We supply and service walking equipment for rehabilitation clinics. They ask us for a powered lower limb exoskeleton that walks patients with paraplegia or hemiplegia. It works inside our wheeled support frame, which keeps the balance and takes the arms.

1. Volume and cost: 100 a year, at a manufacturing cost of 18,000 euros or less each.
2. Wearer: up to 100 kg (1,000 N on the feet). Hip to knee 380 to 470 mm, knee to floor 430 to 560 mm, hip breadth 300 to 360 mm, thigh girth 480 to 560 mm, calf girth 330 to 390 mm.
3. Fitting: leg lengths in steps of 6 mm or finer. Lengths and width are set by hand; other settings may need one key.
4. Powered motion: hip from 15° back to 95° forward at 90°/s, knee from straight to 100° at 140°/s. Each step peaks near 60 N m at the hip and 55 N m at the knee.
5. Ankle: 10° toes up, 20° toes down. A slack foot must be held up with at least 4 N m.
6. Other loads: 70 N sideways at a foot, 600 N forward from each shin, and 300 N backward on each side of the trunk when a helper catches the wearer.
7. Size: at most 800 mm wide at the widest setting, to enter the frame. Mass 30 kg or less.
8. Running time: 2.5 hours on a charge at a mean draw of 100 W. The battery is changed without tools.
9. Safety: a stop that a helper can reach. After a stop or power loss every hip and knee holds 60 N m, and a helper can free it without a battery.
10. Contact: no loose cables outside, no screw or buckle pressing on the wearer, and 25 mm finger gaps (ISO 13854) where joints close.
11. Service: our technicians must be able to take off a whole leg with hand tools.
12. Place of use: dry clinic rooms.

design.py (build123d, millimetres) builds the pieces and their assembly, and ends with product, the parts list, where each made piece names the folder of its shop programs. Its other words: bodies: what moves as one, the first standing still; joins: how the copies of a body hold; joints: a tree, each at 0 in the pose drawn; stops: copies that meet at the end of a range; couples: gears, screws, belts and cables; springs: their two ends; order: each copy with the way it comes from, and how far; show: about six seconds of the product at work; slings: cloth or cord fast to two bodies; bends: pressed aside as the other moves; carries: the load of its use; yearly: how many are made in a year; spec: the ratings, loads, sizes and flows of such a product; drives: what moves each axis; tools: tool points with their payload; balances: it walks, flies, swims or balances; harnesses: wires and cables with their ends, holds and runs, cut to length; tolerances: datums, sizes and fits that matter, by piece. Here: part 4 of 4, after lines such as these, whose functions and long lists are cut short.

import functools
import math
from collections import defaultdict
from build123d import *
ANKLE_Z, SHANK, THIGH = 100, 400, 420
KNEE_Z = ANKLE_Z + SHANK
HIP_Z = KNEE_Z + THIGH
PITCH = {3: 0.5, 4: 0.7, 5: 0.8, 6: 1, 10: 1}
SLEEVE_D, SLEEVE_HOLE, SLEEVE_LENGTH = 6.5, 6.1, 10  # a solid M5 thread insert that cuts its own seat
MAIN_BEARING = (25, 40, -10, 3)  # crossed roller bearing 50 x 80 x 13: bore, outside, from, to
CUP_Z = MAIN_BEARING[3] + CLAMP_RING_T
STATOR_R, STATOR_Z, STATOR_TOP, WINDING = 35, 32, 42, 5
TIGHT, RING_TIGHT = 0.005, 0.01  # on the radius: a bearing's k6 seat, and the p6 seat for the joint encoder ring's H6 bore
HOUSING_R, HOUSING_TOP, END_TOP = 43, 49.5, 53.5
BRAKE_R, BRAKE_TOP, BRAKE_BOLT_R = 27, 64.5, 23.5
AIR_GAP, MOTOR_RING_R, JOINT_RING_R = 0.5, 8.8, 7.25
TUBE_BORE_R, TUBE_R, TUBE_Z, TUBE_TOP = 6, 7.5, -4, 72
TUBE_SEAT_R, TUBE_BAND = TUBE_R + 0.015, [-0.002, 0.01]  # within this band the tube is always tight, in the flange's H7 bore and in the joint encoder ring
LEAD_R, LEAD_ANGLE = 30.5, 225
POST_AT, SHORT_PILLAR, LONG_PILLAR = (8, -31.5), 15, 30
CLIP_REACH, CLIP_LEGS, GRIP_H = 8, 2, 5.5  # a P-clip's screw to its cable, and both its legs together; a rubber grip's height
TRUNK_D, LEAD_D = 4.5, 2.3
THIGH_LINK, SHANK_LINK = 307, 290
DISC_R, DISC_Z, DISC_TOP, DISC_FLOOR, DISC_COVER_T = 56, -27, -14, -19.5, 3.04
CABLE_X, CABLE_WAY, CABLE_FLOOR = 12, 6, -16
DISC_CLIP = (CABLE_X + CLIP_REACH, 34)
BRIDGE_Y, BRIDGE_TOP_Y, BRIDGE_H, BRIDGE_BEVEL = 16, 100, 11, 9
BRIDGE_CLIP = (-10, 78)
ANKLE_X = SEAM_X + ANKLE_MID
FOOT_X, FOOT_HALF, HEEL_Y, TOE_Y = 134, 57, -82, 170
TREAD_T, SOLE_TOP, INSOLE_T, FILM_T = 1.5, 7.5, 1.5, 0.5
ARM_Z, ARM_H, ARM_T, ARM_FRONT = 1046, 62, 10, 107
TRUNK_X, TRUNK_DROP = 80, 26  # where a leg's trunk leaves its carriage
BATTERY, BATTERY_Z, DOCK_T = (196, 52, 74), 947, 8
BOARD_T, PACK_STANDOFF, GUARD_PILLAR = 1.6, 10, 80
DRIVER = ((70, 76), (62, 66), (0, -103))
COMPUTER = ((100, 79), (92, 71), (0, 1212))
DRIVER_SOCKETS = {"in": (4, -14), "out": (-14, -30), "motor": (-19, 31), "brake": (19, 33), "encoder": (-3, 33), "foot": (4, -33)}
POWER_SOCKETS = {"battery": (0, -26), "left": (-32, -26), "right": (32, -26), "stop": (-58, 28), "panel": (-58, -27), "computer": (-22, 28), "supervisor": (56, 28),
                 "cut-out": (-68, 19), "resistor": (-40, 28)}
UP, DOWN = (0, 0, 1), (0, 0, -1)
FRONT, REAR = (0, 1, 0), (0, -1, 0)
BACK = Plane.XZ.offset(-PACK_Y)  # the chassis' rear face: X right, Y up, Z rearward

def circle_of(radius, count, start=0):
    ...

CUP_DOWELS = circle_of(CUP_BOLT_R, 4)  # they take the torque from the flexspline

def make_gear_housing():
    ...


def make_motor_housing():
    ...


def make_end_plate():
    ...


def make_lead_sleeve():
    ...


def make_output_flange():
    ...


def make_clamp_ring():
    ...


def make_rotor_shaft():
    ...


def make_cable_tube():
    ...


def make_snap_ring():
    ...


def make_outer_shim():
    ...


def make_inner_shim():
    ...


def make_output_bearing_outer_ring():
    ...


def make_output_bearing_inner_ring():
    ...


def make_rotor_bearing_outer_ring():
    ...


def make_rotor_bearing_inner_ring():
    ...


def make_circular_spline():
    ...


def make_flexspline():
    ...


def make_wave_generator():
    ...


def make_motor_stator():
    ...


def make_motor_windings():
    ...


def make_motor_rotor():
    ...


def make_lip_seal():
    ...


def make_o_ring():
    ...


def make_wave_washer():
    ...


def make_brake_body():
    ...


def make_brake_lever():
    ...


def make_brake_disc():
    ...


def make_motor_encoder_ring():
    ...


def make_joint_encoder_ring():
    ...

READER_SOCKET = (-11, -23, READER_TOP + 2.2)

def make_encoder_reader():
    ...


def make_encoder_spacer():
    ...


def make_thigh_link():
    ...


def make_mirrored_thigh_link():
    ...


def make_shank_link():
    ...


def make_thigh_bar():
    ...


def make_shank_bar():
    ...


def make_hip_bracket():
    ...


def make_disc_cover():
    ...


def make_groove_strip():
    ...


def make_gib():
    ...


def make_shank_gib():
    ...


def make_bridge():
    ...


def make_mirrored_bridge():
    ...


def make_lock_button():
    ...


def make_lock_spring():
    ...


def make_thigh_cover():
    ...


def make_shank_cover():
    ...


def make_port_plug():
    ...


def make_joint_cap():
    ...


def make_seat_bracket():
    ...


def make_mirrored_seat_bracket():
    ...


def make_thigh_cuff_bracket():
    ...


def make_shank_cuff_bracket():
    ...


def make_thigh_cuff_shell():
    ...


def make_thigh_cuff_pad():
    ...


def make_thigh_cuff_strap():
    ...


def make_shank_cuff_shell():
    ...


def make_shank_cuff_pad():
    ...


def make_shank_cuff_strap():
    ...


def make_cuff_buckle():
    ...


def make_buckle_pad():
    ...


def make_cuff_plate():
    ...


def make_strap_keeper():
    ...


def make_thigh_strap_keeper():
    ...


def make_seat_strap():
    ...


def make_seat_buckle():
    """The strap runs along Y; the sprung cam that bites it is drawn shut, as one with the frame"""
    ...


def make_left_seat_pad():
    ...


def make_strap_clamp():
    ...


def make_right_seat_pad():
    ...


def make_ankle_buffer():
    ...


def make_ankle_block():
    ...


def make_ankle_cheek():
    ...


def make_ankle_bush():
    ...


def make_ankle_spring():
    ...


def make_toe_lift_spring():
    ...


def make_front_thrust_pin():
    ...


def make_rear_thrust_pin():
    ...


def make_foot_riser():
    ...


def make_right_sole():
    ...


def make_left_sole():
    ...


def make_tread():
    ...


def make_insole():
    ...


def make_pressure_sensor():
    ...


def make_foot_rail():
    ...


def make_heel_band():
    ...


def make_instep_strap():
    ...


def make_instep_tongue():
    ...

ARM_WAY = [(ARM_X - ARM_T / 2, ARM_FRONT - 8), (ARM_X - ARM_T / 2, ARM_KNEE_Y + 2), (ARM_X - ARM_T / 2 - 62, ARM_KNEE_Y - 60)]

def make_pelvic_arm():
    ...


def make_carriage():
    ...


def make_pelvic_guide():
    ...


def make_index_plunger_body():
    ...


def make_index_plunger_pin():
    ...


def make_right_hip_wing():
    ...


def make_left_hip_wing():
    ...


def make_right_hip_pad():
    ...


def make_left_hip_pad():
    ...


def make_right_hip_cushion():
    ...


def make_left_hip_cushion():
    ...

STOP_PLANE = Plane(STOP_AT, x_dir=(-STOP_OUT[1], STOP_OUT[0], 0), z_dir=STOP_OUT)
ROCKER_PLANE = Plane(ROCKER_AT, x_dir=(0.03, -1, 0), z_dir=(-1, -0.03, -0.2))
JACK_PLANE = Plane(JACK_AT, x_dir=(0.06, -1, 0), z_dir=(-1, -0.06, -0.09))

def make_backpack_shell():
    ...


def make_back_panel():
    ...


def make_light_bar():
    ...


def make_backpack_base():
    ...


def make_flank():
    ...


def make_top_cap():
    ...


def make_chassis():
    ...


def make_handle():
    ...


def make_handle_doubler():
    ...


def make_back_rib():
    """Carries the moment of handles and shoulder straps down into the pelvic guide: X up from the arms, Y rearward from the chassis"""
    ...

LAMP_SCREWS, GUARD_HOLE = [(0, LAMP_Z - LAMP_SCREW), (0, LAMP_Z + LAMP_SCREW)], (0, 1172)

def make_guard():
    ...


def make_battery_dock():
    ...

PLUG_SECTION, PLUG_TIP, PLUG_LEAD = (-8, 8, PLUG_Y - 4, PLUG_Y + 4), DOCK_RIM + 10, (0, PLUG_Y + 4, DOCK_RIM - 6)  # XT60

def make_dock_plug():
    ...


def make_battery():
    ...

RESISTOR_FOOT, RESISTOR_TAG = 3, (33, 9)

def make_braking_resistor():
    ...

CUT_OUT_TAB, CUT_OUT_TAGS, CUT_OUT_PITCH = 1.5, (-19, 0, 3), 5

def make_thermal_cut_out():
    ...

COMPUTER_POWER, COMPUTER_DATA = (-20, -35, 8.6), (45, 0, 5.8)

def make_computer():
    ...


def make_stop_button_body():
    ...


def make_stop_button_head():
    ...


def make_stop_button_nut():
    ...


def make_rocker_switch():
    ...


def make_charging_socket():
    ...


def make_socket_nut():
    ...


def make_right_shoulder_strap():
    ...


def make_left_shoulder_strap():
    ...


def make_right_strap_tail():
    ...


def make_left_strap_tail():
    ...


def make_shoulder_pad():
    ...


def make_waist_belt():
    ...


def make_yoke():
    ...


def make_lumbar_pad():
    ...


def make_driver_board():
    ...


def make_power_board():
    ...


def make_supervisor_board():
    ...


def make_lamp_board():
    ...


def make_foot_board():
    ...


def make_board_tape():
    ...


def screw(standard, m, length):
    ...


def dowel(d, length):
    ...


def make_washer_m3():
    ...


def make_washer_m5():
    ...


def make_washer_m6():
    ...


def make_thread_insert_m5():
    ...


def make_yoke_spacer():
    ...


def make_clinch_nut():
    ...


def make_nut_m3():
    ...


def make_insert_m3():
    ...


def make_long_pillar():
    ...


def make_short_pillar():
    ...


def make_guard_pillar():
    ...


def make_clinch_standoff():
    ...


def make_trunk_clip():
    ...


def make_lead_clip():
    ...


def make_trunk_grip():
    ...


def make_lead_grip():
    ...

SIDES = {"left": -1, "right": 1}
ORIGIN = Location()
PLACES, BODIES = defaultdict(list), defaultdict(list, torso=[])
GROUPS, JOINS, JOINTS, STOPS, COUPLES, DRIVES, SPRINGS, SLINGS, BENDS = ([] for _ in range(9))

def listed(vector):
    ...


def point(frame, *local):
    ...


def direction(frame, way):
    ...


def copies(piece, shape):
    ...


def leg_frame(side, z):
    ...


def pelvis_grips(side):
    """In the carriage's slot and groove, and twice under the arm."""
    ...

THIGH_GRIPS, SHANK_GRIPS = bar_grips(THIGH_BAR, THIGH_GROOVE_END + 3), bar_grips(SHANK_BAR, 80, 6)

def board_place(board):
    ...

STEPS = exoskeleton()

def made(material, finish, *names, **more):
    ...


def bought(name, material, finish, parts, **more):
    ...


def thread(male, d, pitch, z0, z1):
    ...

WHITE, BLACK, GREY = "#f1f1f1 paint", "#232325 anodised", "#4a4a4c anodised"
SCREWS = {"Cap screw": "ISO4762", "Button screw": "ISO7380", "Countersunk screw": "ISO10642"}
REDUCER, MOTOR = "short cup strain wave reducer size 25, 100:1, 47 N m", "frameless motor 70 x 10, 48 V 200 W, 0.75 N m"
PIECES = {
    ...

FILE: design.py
    **made("aluminium 6061-T6", "aluminium", "Gear housing", "Motor housing", "End plate", "Cable tube", "Cuff buckle"),
    **made("aluminium 6061-T6", BLACK, "Disc cover", "Bridge", "Mirrored bridge", "Seat bracket", "Mirrored seat bracket", "Strap clamp", "Thigh cuff bracket", "Shank cuff bracket", "Foot riser", "Pelvic guide", "Handle", "Back rib"),
    **made("aluminium 6061-T6", WHITE, "Ankle block", "Ankle cheek"),
    **made("aluminium 6061-T6", GREY, "Foot rail"),
    **made("aluminium 5052-H32", BLACK, "Chassis"),
    **made("alloy steel 42CrMo4", "blackened steel", "Rotor shaft"),
    **made("stainless steel 304", "stainless steel", "Lock spring"),
    **made("spring steel", "blackened steel", "Clamp ring"),
    **made("spring steel", "zinc steel", "Ankle spring", "Toe lift spring"),
    **made("acetal (POM)", "black plastic", "Gib"),
    **made("phosphor bronze", "bronze", "Shank gib"),
    **made("ABS", "#f1f1f1 plastic", "Thigh cover", "Shank cover", "Joint cap", "Backpack shell", "Back panel"),
    **made("ABS", "#1b1b1c plastic", "Backpack base", "Flank", "Top cap", "Port plug", "Strap keeper", "Thigh strap keeper", "Guard", "Left hip wing", "Right hip wing"),
    **made("PETG", "#4a4a4c plastic", "Battery dock"),
    **made("PP", "#4a4a4c plastic", "Heel band"),
    **made("acetal (POM)", "#c9c9c9 plastic", "Cuff plate"),
    **made("TPU", "black plastic", "Ankle buffer"),
    **made("acrylic", "#19f0f0 plastic", "Light bar"),
    **made("fabric", "black fabric", "Thigh cuff strap", "Shank cuff strap", "Seat strap", "Left shoulder strap", "Right shoulder strap", "Left strap tail", "Right strap tail", "Instep strap", "Instep tongue", "Waist belt"),
    **made("fabric", "black fabric", "Left hip pad", "Right hip pad", "Yoke"),  # spacer fabric
    **made("foam", "black foam", "Thigh cuff pad", "Shank cuff pad", "Lumbar pad", "Left hip cushion", "Right hip cushion", "Left seat pad", "Right seat pad", "Shoulder pad", "Buckle pad"),
    **made("rubber", "dark grey rubber", "Tread", "Insole"),
    **made("rubber", "black rubber", "Groove strip"),
    **made("FR4", "green", "Driver board", "Power board", "Supervisor board", "Lamp board", "Foot board"),
    **made("phosphor bronze", "bronze", "Front thrust pin", "Rear thrust pin"),
    **bought(REDUCER, "alloy steel 42CrMo4", "steel", {"Circular spline": 125, "Flexspline": 55, "Wave generator": 70}),
    **bought("sealed crossed roller bearing 50 x 80 x 13", "bearing steel 100Cr6", "steel", {"Output bearing outer ring": 157, "Output bearing inner ring": 113}),
    **bought("sealed ball bearing 6704, 20 x 27 x 4", "bearing steel 100Cr6", "steel", {"Rotor bearing outer ring": 3, "Rotor bearing inner ring": 3}),
    **bought(MOTOR, "electrical steel M270-35A", "steel", {"Motor stator": 89, "Motor rotor": 72}),
    **bought(MOTOR, "copper", "copper", {"Motor windings": 103}),
    **bought("spring-applied brake 48 V 6 W, 0.8 N m, with spring-return hand release", "steel C45", "zinc steel", {"Brake body": 145, "Brake disc": 12, "Brake lever": 19}),
    **bought("dual absolute magnetic ring encoder 3.3 V 0.2 W", "FR4", "green", {"Encoder reader": 9}),
    **bought("dual absolute magnetic ring encoder 3.3 V 0.2 W", "stainless steel 430", "blackened steel", {"Motor encoder ring": 6, "Joint encoder ring": 6}),
    **bought("shaft seal 20 x 26 x 4, NBR", "rubber NBR", "black rubber", {"Lip seal": 2}),
    **bought("wave washer 24 x 26.4 x 0.5 for bearing preload", "spring steel", "blackened steel", {"Wave washer": 0.4}),
    **bought("snap ring SW 19, 1.2 thick", "spring steel", "blackened steel", {"Snap ring": 1}, flexible=True),
    **bought("shim ring 70 x 79.8, graded by 0.01", "stainless steel 304", "stainless steel", {"Outer shim": 1.8}),
    **bought("shim ring 50.2 x 57, graded by 0.01", "stainless steel 304", "stainless steel", {"Inner shim": 0.9}),
    **bought("screw-on cam buckle clip for 75 mm webbing", "aluminium A380", "black paint", {"Seat buckle": 35}),
    **bought("spacer sleeve 3.2 x 6 x 3", "aluminium 6061-T6", "aluminium", {"Encoder spacer": 0.2}),
    **bought("flanged composite bush 12 x 14 x 9", "phosphor bronze", "bronze", {"Ankle bush": 4}),
    **bought("nylon P-clip 4.5 mm, 6 wide, M3", "PA6", "black plastic", {"Trunk clip": 0.3}),
    **bought("nylon P-clip 2.3 mm, 6 wide, M3", "PA6", "black plastic", {"Lead clip": 0.2}),
    **bought("slit square cable grommet 6 x 5.5, for 4.5 mm", "rubber EPDM", "black rubber", {"Trunk grip": 0.15}),
    **bought("slit square cable grommet 6 x 5.5, for 2.3 mm", "rubber EPDM", "black rubber", {"Lead grip": 0.2}),
    **bought("neoprene grommet sleeve 10 x 0.5, 5.5 long", "rubber", "black rubber", {"Lead sleeve": 0.1}),
    **bought("double-sided foam tape 1 mm", "foam", "grey foam", {"Board tape": 0.6}),
    **bought("pressure sensor film, four zones", "PET", "grey plastic", {"Pressure sensor": 3}),
    **bought("brass board pillar M3 x 30, stud 6", "brass C360", "brass", {"Long pillar": 6}, threads=[thread(True, 3, 0.5, 0, -6), thread(False, 3, 0.5, LONG_PILLAR, LONG_PILLAR - 7)]),
    **bought("brass board pillar M3 x 15, stud 6", "brass C360", "brass", {"Short pillar": 3}, threads=[thread(True, 3, 0.5, 0, -6), thread(False, 3, 0.5, SHORT_PILLAR, SHORT_PILLAR - 7)]),
    **bought("brass board pillar M3 x 80, stud 6", "brass C360", "brass", {"Guard pillar": 17}, threads=[thread(True, 3, 0.5, 0, -6), thread(False, 3, 0.5, GUARD_PILLAR, GUARD_PILLAR - 7)]),
    **bought("lithium-ion battery 46.8 V 6 Ah, 35 A, with its own fuse, protection circuit and thermistor", "ABS", "black plastic", {"Battery": 1450}),
    **bought("XT60 panel plug, angled, 60 V 30 A", "PA6", "yellow plastic", {"Dock plug": 6}),
    **bought("aluminium-housed resistor 12 ohm 50 W", "aluminium 6061-T6", "aluminium", {"Braking resistor": 30}),
    **bought("bimetal thermal cut-out TO-220, opens at 70 C, 48 V 0.5 A", "copper", "black plastic", {"Thermal cut-out": 3}),
    **bought("GPU computer module 12 V 15 W with heat sink and fan", "aluminium 6061-T6", "black paint", {"Computer": 175}),
    **bought("emergency stop button 16 mm, 2 NC, 60 V 1 A", "PA6", WHITE, {"Stop button body": 12}, threads=[thread(True, 16, 1, 0, -10)]),
    **bought("emergency stop button 16 mm, 2 NC, 60 V 1 A", "PA6", "#e8a9a2 plastic", {"Stop button head": 4}),
    **bought("panel nut M16 x 1", "PA6", "black plastic", {"Stop button nut": 0.5}, threads=[thread(False, 16, 1, 0, -4)]),
    **bought("miniature rocker switch 60 V 1 A, snap-in 13.5 x 8.5", "PA6", "black plastic", {"Rocker switch": 2}),
    **bought("DC panel socket 5.5 x 2.1, 60 V 3 A", "brass C360", "black plastic", {"Charging socket": 4}, threads=[thread(True, 8, 1, 0, -8)]),
    **bought("panel nut M8 x 1", "brass C360", "nickel", {"Socket nut": 0.6}, threads=[thread(False, 8, 1, 0, -2)]),
    **bought("index plunger M10 x 1, pin 5, spring return, with rest position", "steel C45", "zinc steel", {"Index plunger body": 18}, threads=[thread(True, 10, 1, 0, -5.5)]),
    **bought("index plunger M10 x 1, pin 5, spring return, with rest position", "steel C45", "black plastic", {"Index plunger pin": 11}),
    **{name: {"bought": f"{SCREWS[kind]} {name.split()[-1]}", "finish": "blackened steel"} for name in PLACES for kind in SCREWS if name.startswith(kind)},
    **bought("hardened dowel pin 3 m6 x 16, steel, ISO 8734", "hardened steel, 60 HRC", "ground steel", {"Dowel 3x16": 0.9}),
    **bought("hardened dowel pin 4 m6 x 10, steel, ISO 8734", "hardened steel, 60 HRC", "ground steel", {"Dowel 4x10": 1}),
    **bought("hardened dowel pin 4 m6 x 12, steel, ISO 8734", "hardened steel, 60 HRC", "ground steel", {"Dowel 4x12": 1.2}),
    **bought("hardened dowel pin 5 m6 x 16, steel, ISO 8734", "hardened steel, 60 HRC", "ground steel", {"Dowel 5x16": 2.5}),
    **bought("hardened dowel pin 6 m6 x 10, steel, ISO 8734", "hardened steel, 60 HRC", "ground steel", {"Dowel 6x10": 2.2}),
    **bought("hardened dowel pin 6 m6 x 16, steel, ISO 8734", "hardened steel, 60 HRC", "ground steel", {"Dowel 6x16": 3.6}),
    **bought("large washer ISO7093 M3, 9 x 0.8", "mild steel", "blackened steel", {"Washer M3": 0.35}),
    **bought("large washer ISO7093 M5, 15 x 1", "mild steel", "blackened steel", {"Washer M5": 1.2}),
    **bought("large washer ISO7093 M6, 18 x 1.6", "mild steel", "blackened steel", {"Washer M6": 2.8}),
    **bought("thin-walled self-tapping thread insert M5 x 10 for light alloys", "hardened steel", "zinc steel", {"Thread insert M5": 1},
             threads=[thread(True, SLEEVE_D, -PITCH[5], 0, -SLEEVE_LENGTH), thread(False, 5, PITCH[5], 0, -SLEEVE_LENGTH)]),
    **bought("spacer sleeve 5.3 x 12 x 4", "aluminium 6061-T6", "aluminium", {"Yoke spacer": 1}),
    "Flank screw": {"bought": "ISO7380 M3x6", "finish": "stainless steel"},
    "Ankle pin": {"bought": "ISO2338 12x36"},
    "Insert M3": {"bought": "INSERT M3x5"},
    "Clinch nut": {"bought": "CLINCH M5"},
    "Clinch standoff": {"bought": "STANDOFF M3x10"},
    "O-ring": {"bought": "ORING 71x1"},
    "Nut M3": {"bought": "ISO4032 M3"},
}


def stride(left, right, seconds):
    """Hip, knee and ankle of each leg."""
    return {"move": {f"{name} {axis}": angle for name, pose in (("left", left), ("right", right)) for axis, angle in zip(("hip", "knee", "ankle"), pose)}, "seconds": seconds}


STAND, SWING, STRIKE, PUSH_OFF, HIGH_STEP = (0, 0, 0), (38, 62, 8), (24, 4, 0), (-14, 8, 14), (85, 90, -8)

# Wiring
# Battery, 46.8 V, 35 A, fused in the pack: feeds each leg through a 10 A time-lag fuse and a 20 A DC relay with a precharge, and the 12 V converter through a 1 A time-lag fuse and the rocker switch.
# The charging socket has a diode and a 3 A fuse.
# Leg rails, 46.8 V, 8 A each at rated torque and speed, 14 A for 2 s at the peak: a trunk with doubled wires and pins runs to the hip driver and on to the knee driver.
# From 56.5 V a chopper on the legs' side of relays and fuses turns returned energy into the braking resistor.
# 12 V, 3 A, from the power board: computer with its fan 1.3 A; behind a 0.5 A fuse supervisor and lamp 0.1 A, and through the watchdog's switch and the stop button's two contacts relay coils and ENABLE.
# Each driver: motor 5 A, 14 A peak, on J3; brake 0.13 A on J4; both encoders, 3.3 V, on J5. The knee driver's 12 V feeds the foot board, which reads the pressure film.
# Stop button or watchdog drops both relays and ENABLE. Logic gates on each driver then switch off bridge and brake coil together, and the supervisor stays latched until it is restarted.
# A thermal cut-out on the braking resistor lies in the same chain, so a chopper that sticks on is cut off from the battery.
# No wire opens a brake with the drives dead. A helper lifts one joint's cap and holds its lever, which needs no battery; a relay on the driver has shorted the motor, so the joint sinks slowly.

# the CAN pair is twisted inside the trunk's braid
TRUNK = [*[(net, pin, f"AWG20 PTFE flex {colour}", 4) for net, pins, colour in (("+48V", (1, 2), "red"), ("GND", (5, 6), "black")) for pin in pins],
         ("CANH", 3, "AWG26 PTFE flex yellow", 0.05), ("CANL", 7, "AWG26 PTFE flex green", 0.05), ("ENABLE", 4, "AWG26 PTFE flex white", 0.01)]
COLOURS = ("red", "black", "yellow", "green", "white", "blue", "orange", "brown")
CUT_LENGTH = {"motor": 75, "brake": 65, "encoder": 65, "bore": 170, "to driver": 100, "window": 52,
              "width": 175, "carriage": 42, "root": 41, "arm": 84, "left bracket": 175, "right bracket": 150, "hip disc": 72,
              "thigh feed": 150, "thigh loop": 170, "thigh bar": 111, "knee disc": 46, "shank feed": 135, "shank loop": 180, "shank bar": 81, "rocker": 74, "ankle": 70, "sensor": 32,
              "battery": 145, "computer": 40, "link": 45, "supervisor": 55, "stop": 130, "key": 75, "jack": 45, "fork": 80, "panel": 140, "cut-out": 70, "lamp": 175, "resistor": 80}
# in the hip bracket's pocket: slack for the hip's depth, and the plug at which the leg comes off
DEPTH_LOOP = {"left": [(20, 91, -30), (-4, 86, -22), (-14, 104, -15)], "right": [(-20, 91, -29), (-13, 97, -17)]}
DEPTH_TURN, HIP_PLUG = [(-15, 140, -15), (0, 153, -16), (CABLE_X, 140, -18)], (CABLE_X, 110, -18)
HARNESSES = []


def harness(name, after, ends, runs, wires, holds=None):
    HARNESSES.append({"name": name, "after": after, "ends": ends, "holds": holds or {}, "runs": runs, "wires": wires})


def pin_to_pin(nets, size, amps, colours=COLOURS):
    return [[net, f"a.{pin}", f"b.{pin}", f"{size} {colour}", amps] for pin, (net, colour) in enumerate(zip(nets.split(), colours), 1)]


def socket(board, ref, **more):
    return {"board": board, "ref": ref, **more}


def terminal(copy, by, frame, where, out, row=(1, 0, 0), **more):
    return {"on": copy, "by": by, "at": point(frame, *where), "out": direction(frame, out), "row": direction(frame, row), **more}


def held(piece, where):
    """The clip or grip that stands there."""
    frame = min(PLACES[piece], key=lambda place: (place.position - where.position).length)
    eye = (0, 0, GRIP_H / 2) if "grip" in piece else (-CLIP_REACH, 0, (TRUNK_D if "Trunk" in piece else LEAD_D) / 2 + 1)
    return {"by": f"{piece}-{PLACES[piece].index(frame) + 1}", "at": point(frame, *eye), "along": direction(frame, FRONT)}


def led(frame, *points):
    return [point(frame, *p) for p in points]


def through_joint(frame):
    """From the disc through the drive's bore to its driver."""
    x, y = DRIVER_SOCKETS["in"][0], DRIVER[2][1] + DRIVER_SOCKETS["in"][1]
    holds = {"disc": held("Trunk clip", frame * Pos(*DISC_CLIP, DISC_FLOOR)), "post": held("Trunk clip", frame * Pos(*POST_AT, END_TOP + SHORT_PILLAR))}
    return holds, ["disc", CUT_LENGTH["bore"], *led(frame, (7, 17, -23), (0, 1, -12), (0, 0, 30), (0, 1, 70), (0, -10, 80)), "post", CUT_LENGTH["to driver"], *led(frame, (1, -58, 66), (x, y + 14, 62)), "b"]


def over_slide(frame, bar_frame, size, length, grips, plug, feed, loop):
    """From a driver round to the bridge's clip, in a rolling loop to the bar, and through it to the inner groove."""
    x, y, clip = DRIVER_SOCKETS[plug][0], DRIVER[2][1] + DRIVER_SOCKETS[plug][1], BRIDGE_CLIP[1] - length
    holds = {name: held(f"{size} grip", bar_frame * place) for name, place in zip(("bar", "groove", "lower", "ankle"), grips)}
    holds["bridge"] = held(f"{size} clip", frame * Pos(BRIDGE_CLIP[0], clip, BRIDGE_H))
    turn = (clip + (bar_frame.position - frame.position).Z + grips[0].position.Y + loop) / 2 - 11
    return holds, ["a", feed, *led(frame, (x + 2, y - 12, 57 if plug == "out" else 48), (10, clip + 10, 28), (-3, clip - 20, 16)), "bridge",
                   loop, *led(frame, (-18, turn - 18, 14), (-3, turn, 5), (CABLE_X, turn - 18, -5)), "bar", CUT_LENGTH["window"], "groove"]


def drive_leads(name, frame, number):
    driver, (x, y) = f"Driver board-{number}", circle_of(LEAD_R, 1, LEAD_ANGLE)[0]
    motor = terminal(f"Motor windings-{number}", "lead", frame, (x, y, STATOR_TOP + WINDING), UP, (-y, x, 0), pitch=2.6)
    harness(f"{name} motor", driver, {"a": motor, "b": socket(driver, "J3", fitted_in_place=True)},
            [{"via": ["a", CUT_LENGTH["motor"], *led(frame, (-22, -30, 65), (-20, -60, 63)), "b"], "cover": "braid"}],
            pin_to_pin("U V W", "AWG18 silicone", 5, ("red", "yellow", "blue")))
    x, y = circle_of(BRAKE_R, 1, -50)[0]
    brake = terminal(f"Brake body-{number}", "lead", frame, (x, y, BRAKE_TOP - 3), (x, y, 0), (-y, x, 0), pitch=1.6)
    harness(f"{name} brake", driver, {"a": brake, "b": socket(driver, "J4")}, [["a", CUT_LENGTH["brake"], *led(frame, (23, -45, 61), (20, -65, 54)), "b"]], pin_to_pin("+48V BRAKE", "AWG24", 0.13))
    reader = terminal(f"Encoder reader-{number}", "JST GH 6", frame, READER_SOCKET, REAR)
    harness(f"{name} encoder", driver, {"a": reader, "b": socket(driver, "J5")}, [{"via": ["a", CUT_LENGTH["encoder"], *led(frame, (-9, -48, 64), (-5, -66, 52)), "b"], "cover": "twisted"}],
            pin_to_pin("+3V3 GND SCK MISO CS_MOTOR CS_JOINT", "AWG28 PTFE", 0.06))


def wire_leg(name, side):
    n = 1 + (side > 0)
    hip, knee, ankle = (leg_frame(side, z) for z in (HIP_Z, KNEE_Z, ANKLE_Z))
    hip_driver, knee_driver, level = f"Driver board-{2 * n - 1}", f"Driver board-{2 * n}", ARM_Z - TRUNK_DROP
    built = held("Trunk clip", knee * Pos(*DISC_CLIP, DISC_FLOOR))["by"]  # the leg is wired and tested on the bench
    threaded = {"fitted_in_place": True, "keyed": "like sockets carry the same on each pin, so a swap does no harm"}
    trunk = lambda rail: [[rail if net == "+48V" else net, f"a.{pin}", f"b.{pin}", size, amps] for net, pin, size, amps in TRUNK]
    drive_leads(f"{name} hip", hip, 2 * n - 1)
    drive_leads(f"{name} knee", knee, 2 * n)

    holds, bore_run = through_joint(hip)
    plug = lambda out, **more: terminal(f"Hip bracket-{n}", "Micro-Fit 2x4", hip, HIP_PLUG, out, **more)
    harness(f"{name} hip trunk", built, {"a": plug(REAR, mates=f"{name} pelvic trunk.b"), "b": socket(hip_driver, "J1", **threaded)},
            [{"via": ["a", CUT_LENGTH["hip disc"], *led(hip, (CABLE_X, 70, -23)), *bore_run], "cover": "braid"}], trunk("+48V"), holds)

    holds = {grip: held("Trunk grip", place) for grip, place in zip(("slot", "carriage", "root", "arm"), pelvis_grips(side))}
    x = POWER_SOCKETS[name][0]
    run = ["a", CUT_LENGTH["width"], [x, -175, 1095], [side * 30, -188, 1050], [side * 65, -172, level - 4], "slot", CUT_LENGTH["carriage"], [side * 92, -129, level], "carriage",
           CUT_LENGTH["root"], [side * 132, -129, level], "root", CUT_LENGTH["arm"], [side * ARM_WAY[1][0], ARM_WAY[1][1], level + 1], "arm",
           CUT_LENGTH[f"{name} bracket"], *led(hip, *DEPTH_LOOP[name], *DEPTH_TURN), "b"]
    harness(f"{name} pelvic trunk", "Trunk clip-1", {"a": socket("Power board-1", f"J{1 + n}", **threaded), "b": plug(FRONT, mates=f"{name} hip trunk.a")},
            [{"via": run, "cover": "braid"}], trunk(f"+48V_{name.upper()}>+48V"), holds)

    holds, bore_run = through_joint(knee)
    more, run = over_slide(hip, knee, "Trunk", THIGH_LINK, THIGH_GRIPS, "out", CUT_LENGTH["thigh feed"], CUT_LENGTH["thigh loop"])
    run += [CUT_LENGTH["thigh bar"], "lower", CUT_LENGTH["knee disc"], *bore_run]
    harness(f"{name} thigh trunk", built, {"a": socket(hip_driver, "J2", **threaded), "b": socket(knee_driver, "J1", **threaded)}, [{"via": run, "cover": "braid"}], trunk("+48V"), holds | more)

    holds, run = over_slide(knee, ankle, "Lead", SHANK_LINK, SHANK_GRIPS, "foot", CUT_LENGTH["shank feed"], CUT_LENGTH["shank loop"])
    run += [CUT_LENGTH["shank bar"], "lower", CUT_LENGTH["rocker"], "ankle", CUT_LENGTH["ankle"], *led(ankle, (6, -11, -18.5), (0, -24, -12), (0, -38, -5)), "b"]
    harness(f"{name} foot lead", built, {"a": socket(knee_driver, "J6", fitted_in_place=True), "b": socket(f"Foot board-{n}", "J1")}, [{"via": run, "cover": "twisted"}], pin_to_pin("+12V GND CANH CANL", "AWG28 silicone", 0.05), holds)
    film = terminal(f"Pressure sensor-{n}", "lead", ORIGIN, (side * ANKLE_X, 0, SOLE_TOP), UP, FRONT, pitch=1)
    harness(f"{name} sole sensor", built, {"a": film, "b": socket(f"Foot board-{n}", "J2")}, [["a", CUT_LENGTH["sensor"], [side * (ANKLE_X + 3), 0, 26], "b"]], pin_to_pin("+3V3 ZONE1 ZONE2 ZONE3 ZONE4", "AWG30 PTFE", 0.01))


def wire_backpack():
    power, supervisor, computer, fitted = "Power board-1", "Supervisor board-1", board_place(COMPUTER), "Trunk clip-1"
    battery = terminal("Battery-1", "XT60", BACK.location * Pos(0, BATTERY_Z, 0), PLUG_LEAD, FRONT, drawn="Dock plug-1")
    harness("battery", fitted, {"a": battery, "b": socket(power, "J1")}, [["a", CUT_LENGTH["battery"], [0, -160, 1040], [0, -185, 1090], "b"]], pin_to_pin("GND BATTERY", "AWG12 silicone", 17, ("black", "red")))
    tags = {end: terminal("Braking resistor-1", "solder", PLACES["Braking resistor"][0], (0, way * RESISTOR_TAG[0], RESISTOR_TAG[1]), UP) for end, way in (("low", -1), ("high", 1))}
    harness("braking resistor", fitted, {**tags, "b": socket(power, "J9")}, [["low", CUT_LENGTH["resistor"], "b"], ["high", CUT_LENGTH["resistor"] + 55, [-62, -168, 1215], "b"]],
            [["RAIL", "low.1", "b.1", "AWG20 silicone red", 2], ["DUMP", "high.1", "b.2", "AWG20 silicone blue", 2]])
    cut_out = terminal("Thermal cut-out-1", "solder", PLACES["Thermal cut-out"][0], CUT_OUT_TAGS, UP, FRONT, pitch=CUT_OUT_PITCH)
    harness("thermal cut-out", fitted, {"a": cut_out, "b": socket(power, "J8")}, [["a", CUT_LENGTH["cut-out"], "b"]], pin_to_pin("ALIVE ARMED", "AWG24 PTFE", 0.13, ("red", "orange")))
    harness("computer supply", fitted, {"a": socket(power, "J6"), "b": terminal("Computer-1", "JST XH 2", computer, COMPUTER_POWER, UP)}, [["a", CUT_LENGTH["computer"], "b"]], pin_to_pin("+12V GND", "AWG22", 1.3))
    harness("computer link", fitted, {"a": socket(supervisor, "J2", keyed="wired pin to pin, so it may be turned round"), "b": terminal("Computer-1", "JST GH 4", computer, COMPUTER_DATA, UP, FRONT)},
            [{"via": ["a", CUT_LENGTH["link"], "b"], "cover": "twisted"}], pin_to_pin("GND TX>RX RX>TX", "AWG28", 0.01, COLOURS[1:]))
    harness("supervisor", fitted, {"a": socket(power, "J7", keyed="wired pin to pin, so it may be turned round"), "b": socket(supervisor, "J1")}, [{"via": ["a", CUT_LENGTH["supervisor"], "b"], "cover": "twisted"}], pin_to_pin("+12V_FUSED>+12V GND CANH CANL ENABLE RUN CLOSE RAIL_SENSE", "AWG24", 0.1))
    stop = terminal("Stop button body-1", "solder", STOP_PLANE.location, (0, 0, -20), DOWN, pitch=3)
    harness("stop button", "@backpack shell", {"a": stop, "b": socket(power, "J4")}, [["a", CUT_LENGTH["stop"], [-95, -150, 1205], [-68, -165, 1172], "b"]],
            pin_to_pin("ARMED COIL ARMED ENABLE", "AWG24", 0.13, ("red", "blue", "orange", "white")))
    ends = {"key": terminal("Rocker switch-1", "solder", ROCKER_PLANE.location, (0, 0, -12), DOWN, FRONT, pitch=5),
            "jack": terminal("Charging socket-1", "solder", JACK_PLANE.location, (0, 0, -13), DOWN, pitch=4), "b": socket(power, "J5")}
    holds = {"fork": {"at": [-143, -156, 1005], "along": UP}, "guide": held("Trunk clip", PLACES["Trunk clip"][0])}
    runs = [["key", CUT_LENGTH["key"], "fork", CUT_LENGTH["fork"], "guide", CUT_LENGTH["panel"], [-143, -156, 1085], [-128, -170, 1096], [-72, -170, 1092], "b"], ["jack", CUT_LENGTH["jack"], "fork"]]
    wires = [["KEY", "key.1", "b.1", "AWG22 orange", 0.5], ["+48V_ON", "key.2", "b.2", "AWG22 brown", 0.5], ["CHARGE", "jack.1", "b.4", "AWG22 red", 2], ["GND", "jack.2", "b.5", "AWG22 black", 2]]
    harness("switch and charger", "@backpack shell", ends, runs, wires, holds)
    harness("lamp", "@guard", {"a": socket(supervisor, "J3"), "b": socket("Lamp board-1", "J1")}, [{"via": ["a", CUT_LENGTH["lamp"], [85, -172, 1182], [20, -195, 1176], [0, -215, GUARD_HOLE[1]], "b"], "cover": "twisted"}],
            pin_to_pin("+12V LAMP", "AWG26", 0.03))


for leg_name, leg_side in SIDES.items():
    wire_leg(leg_name, leg_side)
wire_backpack()

if __name__ == "__main__":
    assembly = Compound(children=[
        *copies("Chassis", make_chassis()),  # Chassis
        *copies("Clinch standoff", make_clinch_standoff()),  # Clinch standoff
        *copies("Clinch nut", make_clinch_nut()),  # Clinch nut
        *copies("Pelvic arm", make_pelvic_arm()),  # Pelvic arm
        *copies("Carriage", make_carriage()),  # Carriage
        *copies("Trunk grip", make_trunk_grip()),  # Trunk grip
        *copies("Pelvic guide", make_pelvic_guide()),  # Pelvic guide
        *copies("Backpack base", make_backpack_base()),  # Backpack base
        *copies("Index plunger body", make_index_plunger_body()),  # Index plunger body
        *copies("Index plunger pin", make_index_plunger_pin()),  # Index plunger pin
        *copies("Flank", make_flank()),  # Flank
        *copies("Handle", make_handle()),  # Handle
        *copies("Handle doubler", make_handle_doubler()),  # Handle doubler
        *copies("Washer M6", make_washer_m6()),  # Washer M6
        *copies("Battery dock", make_battery_dock()),  # Battery dock
        *copies("Power board", make_power_board()),  # Power board
        *copies("Supervisor board", make_supervisor_board()),  # Supervisor board
        *copies("Computer", make_computer()),  # Computer
        *copies("Trunk clip", make_trunk_clip()),  # Trunk clip
        *copies("Thigh bar", make_thigh_bar()),  # Thigh bar
        *copies("Rotor shaft", make_rotor_shaft()),  # Rotor shaft
        *copies("Motor rotor", make_motor_rotor()),  # Motor rotor
        *copies("Motor housing", make_motor_housing()),  # Motor housing
        *copies("Lip seal", make_lip_seal()),  # Lip seal

        *copies("Rotor bearing outer ring", make_rotor_bearing_outer_ring()),  # Rotor bearing outer ring
        *copies("Rotor bearing inner ring", make_rotor_bearing_inner_ring()),  # Rotor bearing inner ring
        *copies("Motor stator", make_motor_stator()),  # Motor stator
        *copies("Motor windings", make_motor_windings()),  # Motor windings
        *copies("Wave washer", make_wave_washer()),  # Wave washer
        *copies("End plate", make_end_plate()),  # End plate
        *copies("Lead sleeve", make_lead_sleeve()),  # Lead sleeve
        *copies("Wave generator", make_wave_generator()),  # Wave generator
        *copies("Gear housing", make_gear_housing()),  # Gear housing
        *copies("Output bearing outer ring", make_output_bearing_outer_ring()),  # Output bearing outer ring
        *copies("Output bearing inner ring", make_output_bearing_inner_ring()),  # Output bearing inner ring
        *copies("Output flange", make_output_flange()),  # Output flange
        *copies("Clamp ring", make_clamp_ring()),  # Clamp ring
        *copies("Flexspline", make_flexspline()),  # Flexspline
        *copies("O-ring", make_o_ring()),  # O-ring
        *copies("Circular spline", make_circular_spline()),  # Circular spline
        *copies("Brake body", make_brake_body()),  # Brake body
        *copies("Brake disc", make_brake_disc()),  # Brake disc
        *copies("Brake lever", make_brake_lever()),  # Brake lever
        *copies("Motor encoder ring", make_motor_encoder_ring()),  # Motor encoder ring
        *copies("Encoder spacer", make_encoder_spacer()),  # Encoder spacer
        *copies("Encoder reader", make_encoder_reader()),  # Encoder reader
        *copies("Cable tube", make_cable_tube()),  # Cable tube
        *copies("Joint encoder ring", make_joint_encoder_ring()),  # Joint encoder ring
        *copies("Short pillar", make_short_pillar()),  # Short pillar
        *copies("Lock button", make_lock_button()),  # Lock button
        *copies("Bridge", make_bridge()),  # Bridge
        *copies("Lock spring", make_lock_spring()),  # Lock spring
        *copies("Thigh link", make_thigh_link()),  # Thigh link
        *copies("Mirrored thigh link", make_mirrored_thigh_link()),  # Mirrored thigh link
        *copies("Gib", make_gib()),  # Gib
        *copies("Long pillar", make_long_pillar()),  # Long pillar
        *copies("Driver board", make_driver_board()),  # Driver board
        *copies("Hip bracket", make_hip_bracket()),  # Hip bracket
        *copies("Thread insert M5", make_thread_insert_m5()),  # Thread insert M5
        *copies("Left sole", make_left_sole()),  # Left sole
        *copies("Pressure sensor", make_pressure_sensor()),  # Pressure sensor
        *copies("Insole", make_insole()),  # Insole
        *copies("Foot rail", make_foot_rail()),  # Foot rail
        *copies("Heel band", make_heel_band()),  # Heel band
        *copies("Instep strap", make_instep_strap()),  # Instep strap
        *copies("Washer M3", make_washer_m3()),  # Washer M3
        *copies("Shank bar", make_shank_bar()),  # Shank bar
        *copies("Ankle bush", make_ankle_bush()),  # Ankle bush
        *copies("Lead grip", make_lead_grip()),  # Lead grip
        *copies("Ankle block", make_ankle_block()),  # Ankle block
        *copies("Ankle buffer", make_ankle_buffer()),  # Ankle buffer
        *copies("Ankle spring", make_ankle_spring()),  # Ankle spring
        *copies("Ankle cheek", make_ankle_cheek()),  # Ankle cheek
        *copies("Board tape", make_board_tape()),  # Board tape
        *copies("Foot board", make_foot_board()),  # Foot board
        *copies("Foot riser", make_foot_riser()),  # Foot riser
        *copies("Tread", make_tread()),  # Tread
        *copies("Mirrored bridge", make_mirrored_bridge()),  # Mirrored bridge
        *copies("Shank link", make_shank_link()),  # Shank link
        *copies("Lead clip", make_lead_clip()),  # Lead clip
        *copies("Right sole", make_right_sole()),  # Right sole
        *copies("Battery", make_battery()),  # Battery
        *copies("Top cap", make_top_cap()),  # Top cap
        *copies("Insert M3", make_insert_m3()),  # Insert M3
        *copies("Backpack shell", make_backpack_shell()),  # Backpack shell
        *copies("Stop button body", make_stop_button_body()),  # Stop button body
        *copies("Stop button head", make_stop_button_head()),  # Stop button head
        *copies("Stop button nut", make_stop_button_nut()),  # Stop button nut
        *copies("Charging socket", make_charging_socket()),  # Charging socket
        *copies("Socket nut", make_socket_nut()),  # Socket nut
        *copies("Rocker switch", make_rocker_switch()),  # Rocker switch
        *copies("Back panel", make_back_panel()),  # Back panel
        *copies("Light bar", make_light_bar()),  # Light bar
        *copies("Lamp board", make_lamp_board()),  # Lamp board
        *copies("Thigh cover", make_thigh_cover()),  # Thigh cover
        *copies("Joint cap", make_joint_cap()),  # Joint cap
        *copies("Disc cover", make_disc_cover()),  # Disc cover
        *copies("Groove strip", make_groove_strip()),  # Groove strip
        *copies("Shank cover", make_shank_cover()),  # Shank cover
        *copies("Port plug", make_port_plug()),  # Port plug
        *copies("Seat bracket", make_seat_bracket()),  # Seat bracket
        *copies("Mirrored seat bracket", make_mirrored_seat_bracket()),  # Mirrored seat bracket
        *copies("Thigh cuff bracket", make_thigh_cuff_bracket()),  # Thigh cuff bracket
        *copies("Shank cuff bracket", make_shank_cuff_bracket()),  # Shank cuff bracket
        *copies("Seat strap", make_seat_strap()),  # Seat strap
        *copies("Lumbar pad", make_lumbar_pad()),  # Lumbar pad
        *copies("Yoke", make_yoke()),  # Yoke
        *copies("Washer M5", make_washer_m5()),  # Washer M5
        *copies("Thigh cuff shell", make_thigh_cuff_shell()),  # Thigh cuff shell
        *copies("Thigh cuff pad", make_thigh_cuff_pad()),  # Thigh cuff pad
        *copies("Thigh cuff strap", make_thigh_cuff_strap()),  # Thigh cuff strap
        *copies("Shank cuff shell", make_shank_cuff_shell()),  # Shank cuff shell
        *copies("Shank cuff pad", make_shank_cuff_pad()),  # Shank cuff pad
        *copies("Cuff buckle", make_cuff_buckle()),  # Cuff buckle
        *copies("Strap keeper", make_strap_keeper()),  # Strap keeper
        *copies("Shank cuff strap", make_shank_cuff_strap()),  # Shank cuff strap
        *copies("Left hip pad", make_left_hip_pad()),  # Left hip pad
        *copies("Waist belt", make_waist_belt()),  # Waist belt
        *copies("Left hip wing", make_left_hip_wing()),  # Left hip wing
        *copies("Right hip pad", make_right_hip_pad()),  # Right hip pad
        *copies("Right hip wing", make_right_hip_wing()),  # Right hip wing
        *copies("Yoke spacer", make_yoke_spacer()),  # Yoke spacer
        *copies("Left shoulder strap", make_left_shoulder_strap()),  # Left shoulder strap
        *copies("Right shoulder strap", make_right_shoulder_strap()),  # Right shoulder strap
        *copies("Snap ring", make_snap_ring()),  # Snap ring
        *copies("Outer shim", make_outer_shim()),  # Outer shim
        *copies("Inner shim", make_inner_shim()),  # Inner shim
        *copies("Shank gib", make_shank_gib()),  # Shank gib
        *copies("Cuff plate", make_cuff_plate()),  # Cuff plate
        *copies("Thigh strap keeper", make_thigh_strap_keeper()),  # Thigh strap keeper
        *copies("Seat buckle", make_seat_buckle()),  # Seat buckle
        *copies("Left seat pad", make_left_seat_pad()),  # Left seat pad
        *copies("Strap clamp", make_strap_clamp()),  # Strap clamp
        *copies("Right seat pad", make_right_seat_pad()),  # Right seat pad
        *copies("Left strap tail", make_left_strap_tail()),  # Left strap tail
        *copies("Right strap tail", make_right_strap_tail()),  # Right strap tail
        *copies("Left hip cushion", make_left_hip_cushion()),  # Left hip cushion
        *copies("Right hip cushion", make_right_hip_cushion()),  # Right hip cushion
        *copies("Shoulder pad", make_shoulder_pad()),  # Shoulder pad
        *copies("Buckle pad", make_buckle_pad()),  # Buckle pad
        *copies("Toe lift spring", make_toe_lift_spring()),  # Toe lift spring
        *copies("Front thrust pin", make_front_thrust_pin()),  # Front thrust pin
        *copies("Rear thrust pin", make_rear_thrust_pin()),  # Rear thrust pin
        *copies("Instep tongue", make_instep_tongue()),  # Instep tongue
        *copies("Back rib", make_back_rib()),  # Back rib
        *copies("Guard", make_guard()),  # Guard
        *copies("Guard pillar", make_guard_pillar()),  # Guard pillar
        *copies("Dock plug", make_dock_plug()),  # Dock plug
        *copies("Braking resistor", make_braking_resistor()),  # Braking resistor
        *copies("Thermal cut-out", make_thermal_cut_out()),  # Thermal cut-out
        *copies("Nut M3", make_nut_m3()),  # Nut M3
        *copies("Ankle pin", dowel(12, 36)),  # Ankle pin
        *copies("Button screw M3x12", screw("ISO7380", 3, 12)),  # Button screw M3x12
        *copies("Button screw M3x6", screw("ISO7380", 3, 6)),  # Button screw M3x6
        *copies("Button screw M3x8", screw("ISO7380", 3, 8)),  # Button screw M3x8
        *copies("Button screw M4x12", screw("ISO7380", 4, 12)),  # Button screw M4x12
        *copies("Button screw M4x10", screw("ISO7380", 4, 10)),  # Button screw M4x10
        *copies("Button screw M4x25", screw("ISO7380", 4, 25)),  # Button screw M4x25
        *copies("Button screw M5x12", screw("ISO7380", 5, 12)),  # Button screw M5x12
        *copies("Button screw M5x10", screw("ISO7380", 5, 10)),  # Button screw M5x10
        *copies("Button screw M5x14", screw("ISO7380", 5, 14)),  # Button screw M5x14
        *copies("Button screw M5x16", screw("ISO7380", 5, 16)),  # Button screw M5x16
        *copies("Cap screw M3x20", screw("ISO4762", 3, 20)),  # Cap screw M3x20
        *copies("Cap screw M3x25", screw("ISO4762", 3, 25)),  # Cap screw M3x25
        *copies("Cap screw M3x35", screw("ISO4762", 3, 35)),  # Cap screw M3x35
        *copies("Cap screw M3x45", screw("ISO4762", 3, 45)),  # Cap screw M3x45
        *copies("Cap screw M4x12", screw("ISO4762", 4, 12)),  # Cap screw M4x12
        *copies("Cap screw M4x16", screw("ISO4762", 4, 16)),  # Cap screw M4x16
        *copies("Cap screw M5x14", screw("ISO4762", 5, 14)),  # Cap screw M5x14
        *copies("Cap screw M5x16", screw("ISO4762", 5, 16)),  # Cap screw M5x16
        *copies("Cap screw M6x25", screw("ISO4762", 6, 25)),  # Cap screw M6x25
        *copies("Countersunk screw M3x12", screw("ISO10642", 3, 12)),  # Countersunk screw M3x12
        *copies("Countersunk screw M3x8", screw("ISO10642", 3, 8)),  # Countersunk screw M3x8
        *copies("Countersunk screw M4x14", screw("ISO10642", 4, 14)),  # Countersunk screw M4x14
        *copies("Countersunk screw M5x10", screw("ISO10642", 5, 10)),  # Countersunk screw M5x10
        *copies("Countersunk screw M5x16", screw("ISO10642", 5, 16)),  # Countersunk screw M5x16
        *copies("Countersunk screw M5x30", screw("ISO10642", 5, 30)),  # Countersunk screw M5x30
        *copies("Countersunk screw M6x20", screw("ISO10642", 6, 20)),  # Countersunk screw M6x20
        *copies("Dowel 3x16", dowel(3, 16)),  # Dowel 3x16
        *copies("Dowel 4x10", dowel(4, 10)),  # Dowel 4x10
        *copies("Dowel 4x12", dowel(4, 12)),  # Dowel 4x12
        *copies("Dowel 5x16", dowel(5, 16)),  # Dowel 5x16
        *copies("Dowel 6x10", dowel(6, 10)),  # Dowel 6x10
        *copies("Dowel 6x16", dowel(6, 16)),  # Dowel 6x16
        *copies("Flank screw", screw("ISO7380", 3, 6)),  # Flank screw
    ])

product = {
    "name": "Lower limb rehabilitation exoskeleton",
    "yearly": 100,
    "pieces": PIECES,
    "bodies": dict(BODIES),
    "joins": JOINS,  # cuffs, instep straps and waist belt also close by hook and loop, which is drawn as plain laps
    "joints": JOINTS,  # the hip's depth is no joint here: its bracket is bolted to the arm in steps of 14, from 14 back to 70 forward
    "stops": STOPS,  # the controller slows hips and knees to a creep over the last 5 degrees before a stop
    "couples": COUPLES,
    "springs": SPRINGS,
    "slings": SLINGS,
    "bends": BENDS,
    "drives": DRIVES,
    # there is no tool: a 16 kg leg of a 100 kg wearer, strapped along the links, loads the hip as 6 kg at the footplate would
    "tools": [{"on": f"{name.title()} sole-1", "at": [side * FOOT_X, 0, SOLE_TOP], "payload_kg": 6} for name, side in SIDES.items()],
    "carries": [{"on": ["Insole-1", "Insole-2"], "newtons": 1000}],  # the wearer, who rises from a seat with his arms on the support frame
    "balances": True,  # it walks, but its wearer and a support frame keep the balance; empty, it is hung up or seated
    # the dowel holes under the flexspline are reamed in one set-up, true to the flange's face and spigot
    "tolerances": {"Output flange": {"datums": [[22, 3, MAIN_BEARING[3]], [9.98, 0, CUP_Z + 1]],
                                     "features": [*[{"at": listed((x, y, 0)), "position": 0.03} for x, y in CUP_DOWELS], {"at": [TUBE_R, 0, 0], "size": "H7"}]},
                   "Cable tube": {"datums": [[TUBE_SEAT_R, 0, 0]],
                                  "features": [{"at": [r, 0, z], "size": TUBE_BAND} for r, z in ((TUBE_SEAT_R, 0), (JOINT_RING_R + RING_TIGHT, TUBE_TOP - 1))]}},
    "harnesses": HARNESSES,
    "order": GROUPS + STEPS,
    "show": [{"light": True, "seconds": 0.3}, stride(SWING, STAND, 0.7), stride(STRIKE, PUSH_OFF, 0.6), stride(STAND, SWING, 0.7), stride(PUSH_OFF, STRIKE, 0.6),
             stride(SWING, STAND, 0.7), stride(HIGH_STEP, STAND, 0.9), stride(STAND, STAND, 1.3)],
    "spec": {"grams": 25000, "volts": 46.8, "watts": 100, "run_hours": 2.5,
             # the shin at the knee's peak torque, and a helper who catches the wearer by the handles
             "loads": [*[{"on": f"Shank cuff shell-{n}", "newtons": 600, "way": FRONT} for n in (1, 2)], *[{"on": f"Handle-{n}", "newtons": 300, "way": REAR} for n in (1, 2)]]},
}
